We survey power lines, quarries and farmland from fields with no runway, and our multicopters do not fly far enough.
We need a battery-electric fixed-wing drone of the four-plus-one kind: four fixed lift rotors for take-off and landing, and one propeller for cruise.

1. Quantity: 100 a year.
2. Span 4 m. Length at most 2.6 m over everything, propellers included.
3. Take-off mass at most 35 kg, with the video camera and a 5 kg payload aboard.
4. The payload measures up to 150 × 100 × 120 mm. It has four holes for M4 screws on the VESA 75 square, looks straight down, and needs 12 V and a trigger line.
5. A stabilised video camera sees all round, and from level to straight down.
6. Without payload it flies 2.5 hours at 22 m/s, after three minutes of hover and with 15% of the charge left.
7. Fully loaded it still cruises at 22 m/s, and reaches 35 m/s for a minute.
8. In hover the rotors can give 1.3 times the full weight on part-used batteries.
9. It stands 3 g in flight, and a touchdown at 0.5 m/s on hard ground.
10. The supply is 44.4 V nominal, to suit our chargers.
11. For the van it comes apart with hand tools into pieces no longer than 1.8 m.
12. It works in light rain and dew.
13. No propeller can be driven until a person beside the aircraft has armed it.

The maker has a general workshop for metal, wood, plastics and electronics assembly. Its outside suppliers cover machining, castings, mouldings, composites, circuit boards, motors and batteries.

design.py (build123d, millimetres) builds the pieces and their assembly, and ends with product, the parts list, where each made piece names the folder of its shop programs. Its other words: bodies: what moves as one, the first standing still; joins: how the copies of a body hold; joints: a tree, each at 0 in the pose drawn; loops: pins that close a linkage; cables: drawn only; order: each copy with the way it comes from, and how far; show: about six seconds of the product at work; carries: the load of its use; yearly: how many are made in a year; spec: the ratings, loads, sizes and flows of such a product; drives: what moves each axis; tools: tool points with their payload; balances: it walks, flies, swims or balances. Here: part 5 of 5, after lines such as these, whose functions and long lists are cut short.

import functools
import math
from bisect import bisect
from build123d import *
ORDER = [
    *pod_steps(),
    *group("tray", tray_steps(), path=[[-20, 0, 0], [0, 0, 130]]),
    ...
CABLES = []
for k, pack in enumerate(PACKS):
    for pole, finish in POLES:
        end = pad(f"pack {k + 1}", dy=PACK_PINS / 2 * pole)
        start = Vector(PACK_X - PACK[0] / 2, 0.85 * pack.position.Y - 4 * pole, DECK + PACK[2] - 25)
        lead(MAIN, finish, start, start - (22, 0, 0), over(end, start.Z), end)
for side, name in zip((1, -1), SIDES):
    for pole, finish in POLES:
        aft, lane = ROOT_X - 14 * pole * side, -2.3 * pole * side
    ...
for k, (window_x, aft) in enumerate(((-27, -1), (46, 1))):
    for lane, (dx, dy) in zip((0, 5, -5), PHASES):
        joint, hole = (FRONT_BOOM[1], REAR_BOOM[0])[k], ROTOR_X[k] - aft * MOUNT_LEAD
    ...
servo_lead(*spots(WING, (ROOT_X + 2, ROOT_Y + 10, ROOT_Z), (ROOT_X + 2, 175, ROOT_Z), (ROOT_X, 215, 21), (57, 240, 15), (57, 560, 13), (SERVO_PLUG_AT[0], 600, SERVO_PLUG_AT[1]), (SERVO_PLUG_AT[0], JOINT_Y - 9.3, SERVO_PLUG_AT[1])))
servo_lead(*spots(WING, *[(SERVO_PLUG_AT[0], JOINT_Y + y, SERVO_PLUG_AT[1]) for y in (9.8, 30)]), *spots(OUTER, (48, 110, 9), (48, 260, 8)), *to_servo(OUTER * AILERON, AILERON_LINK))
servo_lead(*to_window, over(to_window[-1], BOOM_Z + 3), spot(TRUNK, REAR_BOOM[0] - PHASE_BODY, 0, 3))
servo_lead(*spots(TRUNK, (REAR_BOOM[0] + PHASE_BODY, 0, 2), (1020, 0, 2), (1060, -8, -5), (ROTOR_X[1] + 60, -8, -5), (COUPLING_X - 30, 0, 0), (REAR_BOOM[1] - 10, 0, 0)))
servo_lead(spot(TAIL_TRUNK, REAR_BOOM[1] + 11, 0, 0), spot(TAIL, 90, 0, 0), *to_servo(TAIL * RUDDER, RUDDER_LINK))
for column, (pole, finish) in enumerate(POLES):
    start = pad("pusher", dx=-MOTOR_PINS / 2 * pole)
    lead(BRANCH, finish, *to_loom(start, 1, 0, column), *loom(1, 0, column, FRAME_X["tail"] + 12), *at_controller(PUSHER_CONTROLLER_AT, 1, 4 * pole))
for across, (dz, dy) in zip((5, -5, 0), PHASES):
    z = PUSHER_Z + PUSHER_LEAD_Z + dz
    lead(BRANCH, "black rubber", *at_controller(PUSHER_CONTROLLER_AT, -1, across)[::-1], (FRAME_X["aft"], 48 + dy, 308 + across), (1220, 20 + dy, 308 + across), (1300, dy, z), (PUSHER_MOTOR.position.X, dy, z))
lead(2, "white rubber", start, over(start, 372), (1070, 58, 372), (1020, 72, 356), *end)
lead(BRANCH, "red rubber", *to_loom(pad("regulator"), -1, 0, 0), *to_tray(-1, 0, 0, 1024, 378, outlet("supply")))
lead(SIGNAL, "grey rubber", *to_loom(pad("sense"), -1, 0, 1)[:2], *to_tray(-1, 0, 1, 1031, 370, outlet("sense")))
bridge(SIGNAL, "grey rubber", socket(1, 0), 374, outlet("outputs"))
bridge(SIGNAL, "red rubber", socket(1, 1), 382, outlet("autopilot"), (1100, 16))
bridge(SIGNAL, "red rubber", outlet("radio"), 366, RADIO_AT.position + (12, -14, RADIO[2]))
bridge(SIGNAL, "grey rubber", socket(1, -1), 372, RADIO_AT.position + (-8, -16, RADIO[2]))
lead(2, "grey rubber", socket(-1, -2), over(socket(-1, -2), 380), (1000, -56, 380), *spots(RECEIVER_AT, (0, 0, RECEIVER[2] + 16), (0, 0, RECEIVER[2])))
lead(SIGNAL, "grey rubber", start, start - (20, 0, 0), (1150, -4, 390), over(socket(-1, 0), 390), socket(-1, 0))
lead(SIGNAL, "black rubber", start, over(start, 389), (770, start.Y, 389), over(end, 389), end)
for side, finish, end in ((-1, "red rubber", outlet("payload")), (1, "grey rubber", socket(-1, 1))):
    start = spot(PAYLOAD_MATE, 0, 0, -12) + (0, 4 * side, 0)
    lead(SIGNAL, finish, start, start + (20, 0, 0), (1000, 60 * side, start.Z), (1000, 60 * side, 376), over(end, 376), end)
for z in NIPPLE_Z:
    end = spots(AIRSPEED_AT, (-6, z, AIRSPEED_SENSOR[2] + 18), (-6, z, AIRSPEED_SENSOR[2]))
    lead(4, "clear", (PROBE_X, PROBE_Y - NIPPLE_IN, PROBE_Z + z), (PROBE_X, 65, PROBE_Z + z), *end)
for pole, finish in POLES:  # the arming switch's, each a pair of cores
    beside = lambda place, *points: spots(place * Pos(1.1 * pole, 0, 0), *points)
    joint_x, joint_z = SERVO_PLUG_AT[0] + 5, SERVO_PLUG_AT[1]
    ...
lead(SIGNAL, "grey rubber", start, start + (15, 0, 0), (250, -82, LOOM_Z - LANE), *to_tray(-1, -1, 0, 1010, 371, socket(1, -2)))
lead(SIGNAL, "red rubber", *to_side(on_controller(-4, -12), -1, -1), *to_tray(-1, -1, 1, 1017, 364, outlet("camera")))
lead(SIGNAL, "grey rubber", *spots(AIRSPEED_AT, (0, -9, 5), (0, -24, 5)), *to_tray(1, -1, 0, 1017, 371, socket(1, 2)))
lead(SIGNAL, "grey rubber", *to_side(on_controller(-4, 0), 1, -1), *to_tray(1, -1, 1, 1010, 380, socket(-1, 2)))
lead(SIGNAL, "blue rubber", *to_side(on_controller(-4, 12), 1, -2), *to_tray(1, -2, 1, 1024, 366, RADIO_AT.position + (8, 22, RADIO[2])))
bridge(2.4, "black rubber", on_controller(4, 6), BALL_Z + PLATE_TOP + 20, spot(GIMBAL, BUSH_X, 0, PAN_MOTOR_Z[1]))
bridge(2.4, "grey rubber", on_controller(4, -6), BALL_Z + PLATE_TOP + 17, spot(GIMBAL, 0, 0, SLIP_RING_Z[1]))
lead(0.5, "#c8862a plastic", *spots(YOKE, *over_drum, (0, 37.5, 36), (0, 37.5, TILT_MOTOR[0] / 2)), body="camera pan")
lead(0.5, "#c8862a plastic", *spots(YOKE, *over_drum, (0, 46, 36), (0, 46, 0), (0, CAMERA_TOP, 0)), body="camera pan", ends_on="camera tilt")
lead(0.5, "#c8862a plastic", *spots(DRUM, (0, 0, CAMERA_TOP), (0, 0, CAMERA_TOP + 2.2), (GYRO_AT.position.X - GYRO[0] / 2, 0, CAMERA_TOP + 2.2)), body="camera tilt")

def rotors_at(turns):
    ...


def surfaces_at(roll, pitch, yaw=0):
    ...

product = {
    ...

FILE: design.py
    # 44.4 V, 52 Ah (three hours at 14 A): four fused packs in parallel, each by 10 AWG and its own XT90 to the power board.
    #   101 A in hover, 156 A in transition, 295 A for moments. Each motor has a 60 A fuse there, an XT60 and a 12 AWG pair,
    #   and a fused 5 A lead goes to the regulator board.
    # Stop: the arming switch charges the controllers through 5 ohms; 0.2 s later a gate driver turns the drives' return fully
    #   on. 0.1 s after the switch is opened, the driver cuts all five motors within a microsecond, under any load.
    #   The switch's four thin cores, two to a pole, pass the right servo plug and root plug and the regulator board, and
    #   reach the power board in the sense lead. The left wing has the same plugs, with these contacts spare.
    # Lift motors: a controller each under the inner wing, limited to 60 A and fed through the root plug; three 12 AWG phases
    #   through the phase plug and the boom. At 30 kg a rotor hovers at 4850 rpm, 2 N m and 25 A, and gives 131 N at 6450 rpm
    #   and 3.5 N m (122 N at 40 V): 1.8 (1.65) times the weight. Three minutes of hover warm a controller by 25 K.
    # Pusher motor: a controller in the pod's right side, limited to 55 A; three 12 AWG phases through the motor wall. It gives
    #   104 N at 6300 rpm and 3.3 N m at rest, and 37 N at 7150 rpm at 40 m/s.
    # 7.4 V, 5 A a side, from the regulator board: aileron and ruddervator servo, each with its own driver and encoder, by the
    #   root plug and then the servo plug, or the rear phase plug and the boom plug. The controllers' signals share the root plug.
    # 5 V, 5 A, from the regulator board: autopilot, which feeds and reads the receiver, both satellite receivers (it uses the
    #   front one's compass) and the airspeed sensor (two hoses lead to it from the probe), triggers the payload, and sends its
    #   nine outputs back to that board. The power board reports current and voltage.
    # 12 V, 5 A, from the regulator board: payload socket, data radio with its antenna, and gimbal controller. That drives the pan
    #   motor and reads its encoder directly, and reaches tilt motor, encoder, camera and its gyro by the slip ring and two flat cables.
    # In the booms the leads run in a braided sleeve, which keeps them off the nuts' bores
    # A lead ends in a plug at each board and unit, with slack to lift the unit out, and sheathed cores are drawn as one cable
    "cables": CABLES,
    "order": ORDER,
    "show": [
        {"move": {**rotors_at(3), "camera pan": -60, "camera tilt": 45}, "seconds": 1.5, "steady": True},
        {"move": {**rotors_at(6), "pusher": 720, **surfaces_at(0, -25), "camera pan": 60, "camera tilt": 0}, "seconds": 1.5, "steady": True},
        {"move": {"pusher": 1800, **surfaces_at(22, 18), "camera pan": 150, "camera tilt": -58}, "seconds": 1.2, "steady": True},
        {"move": {"pusher": 2880, **surfaces_at(-22, 0, 18), "camera pan": 40}, "seconds": 1.2, "steady": True},
        {"move": {**rotors_at(8), "pusher": 3240, **surfaces_at(0, 0), "camera pan": 0, "camera tilt": 0}, "seconds": 1, "steady": True},
    ],
    "spec": {"size": [2300, 4000, None], "grams": 25800, "volts": 44.4, "mates": [["Payload plate-1", "VESA 75"]]},
}
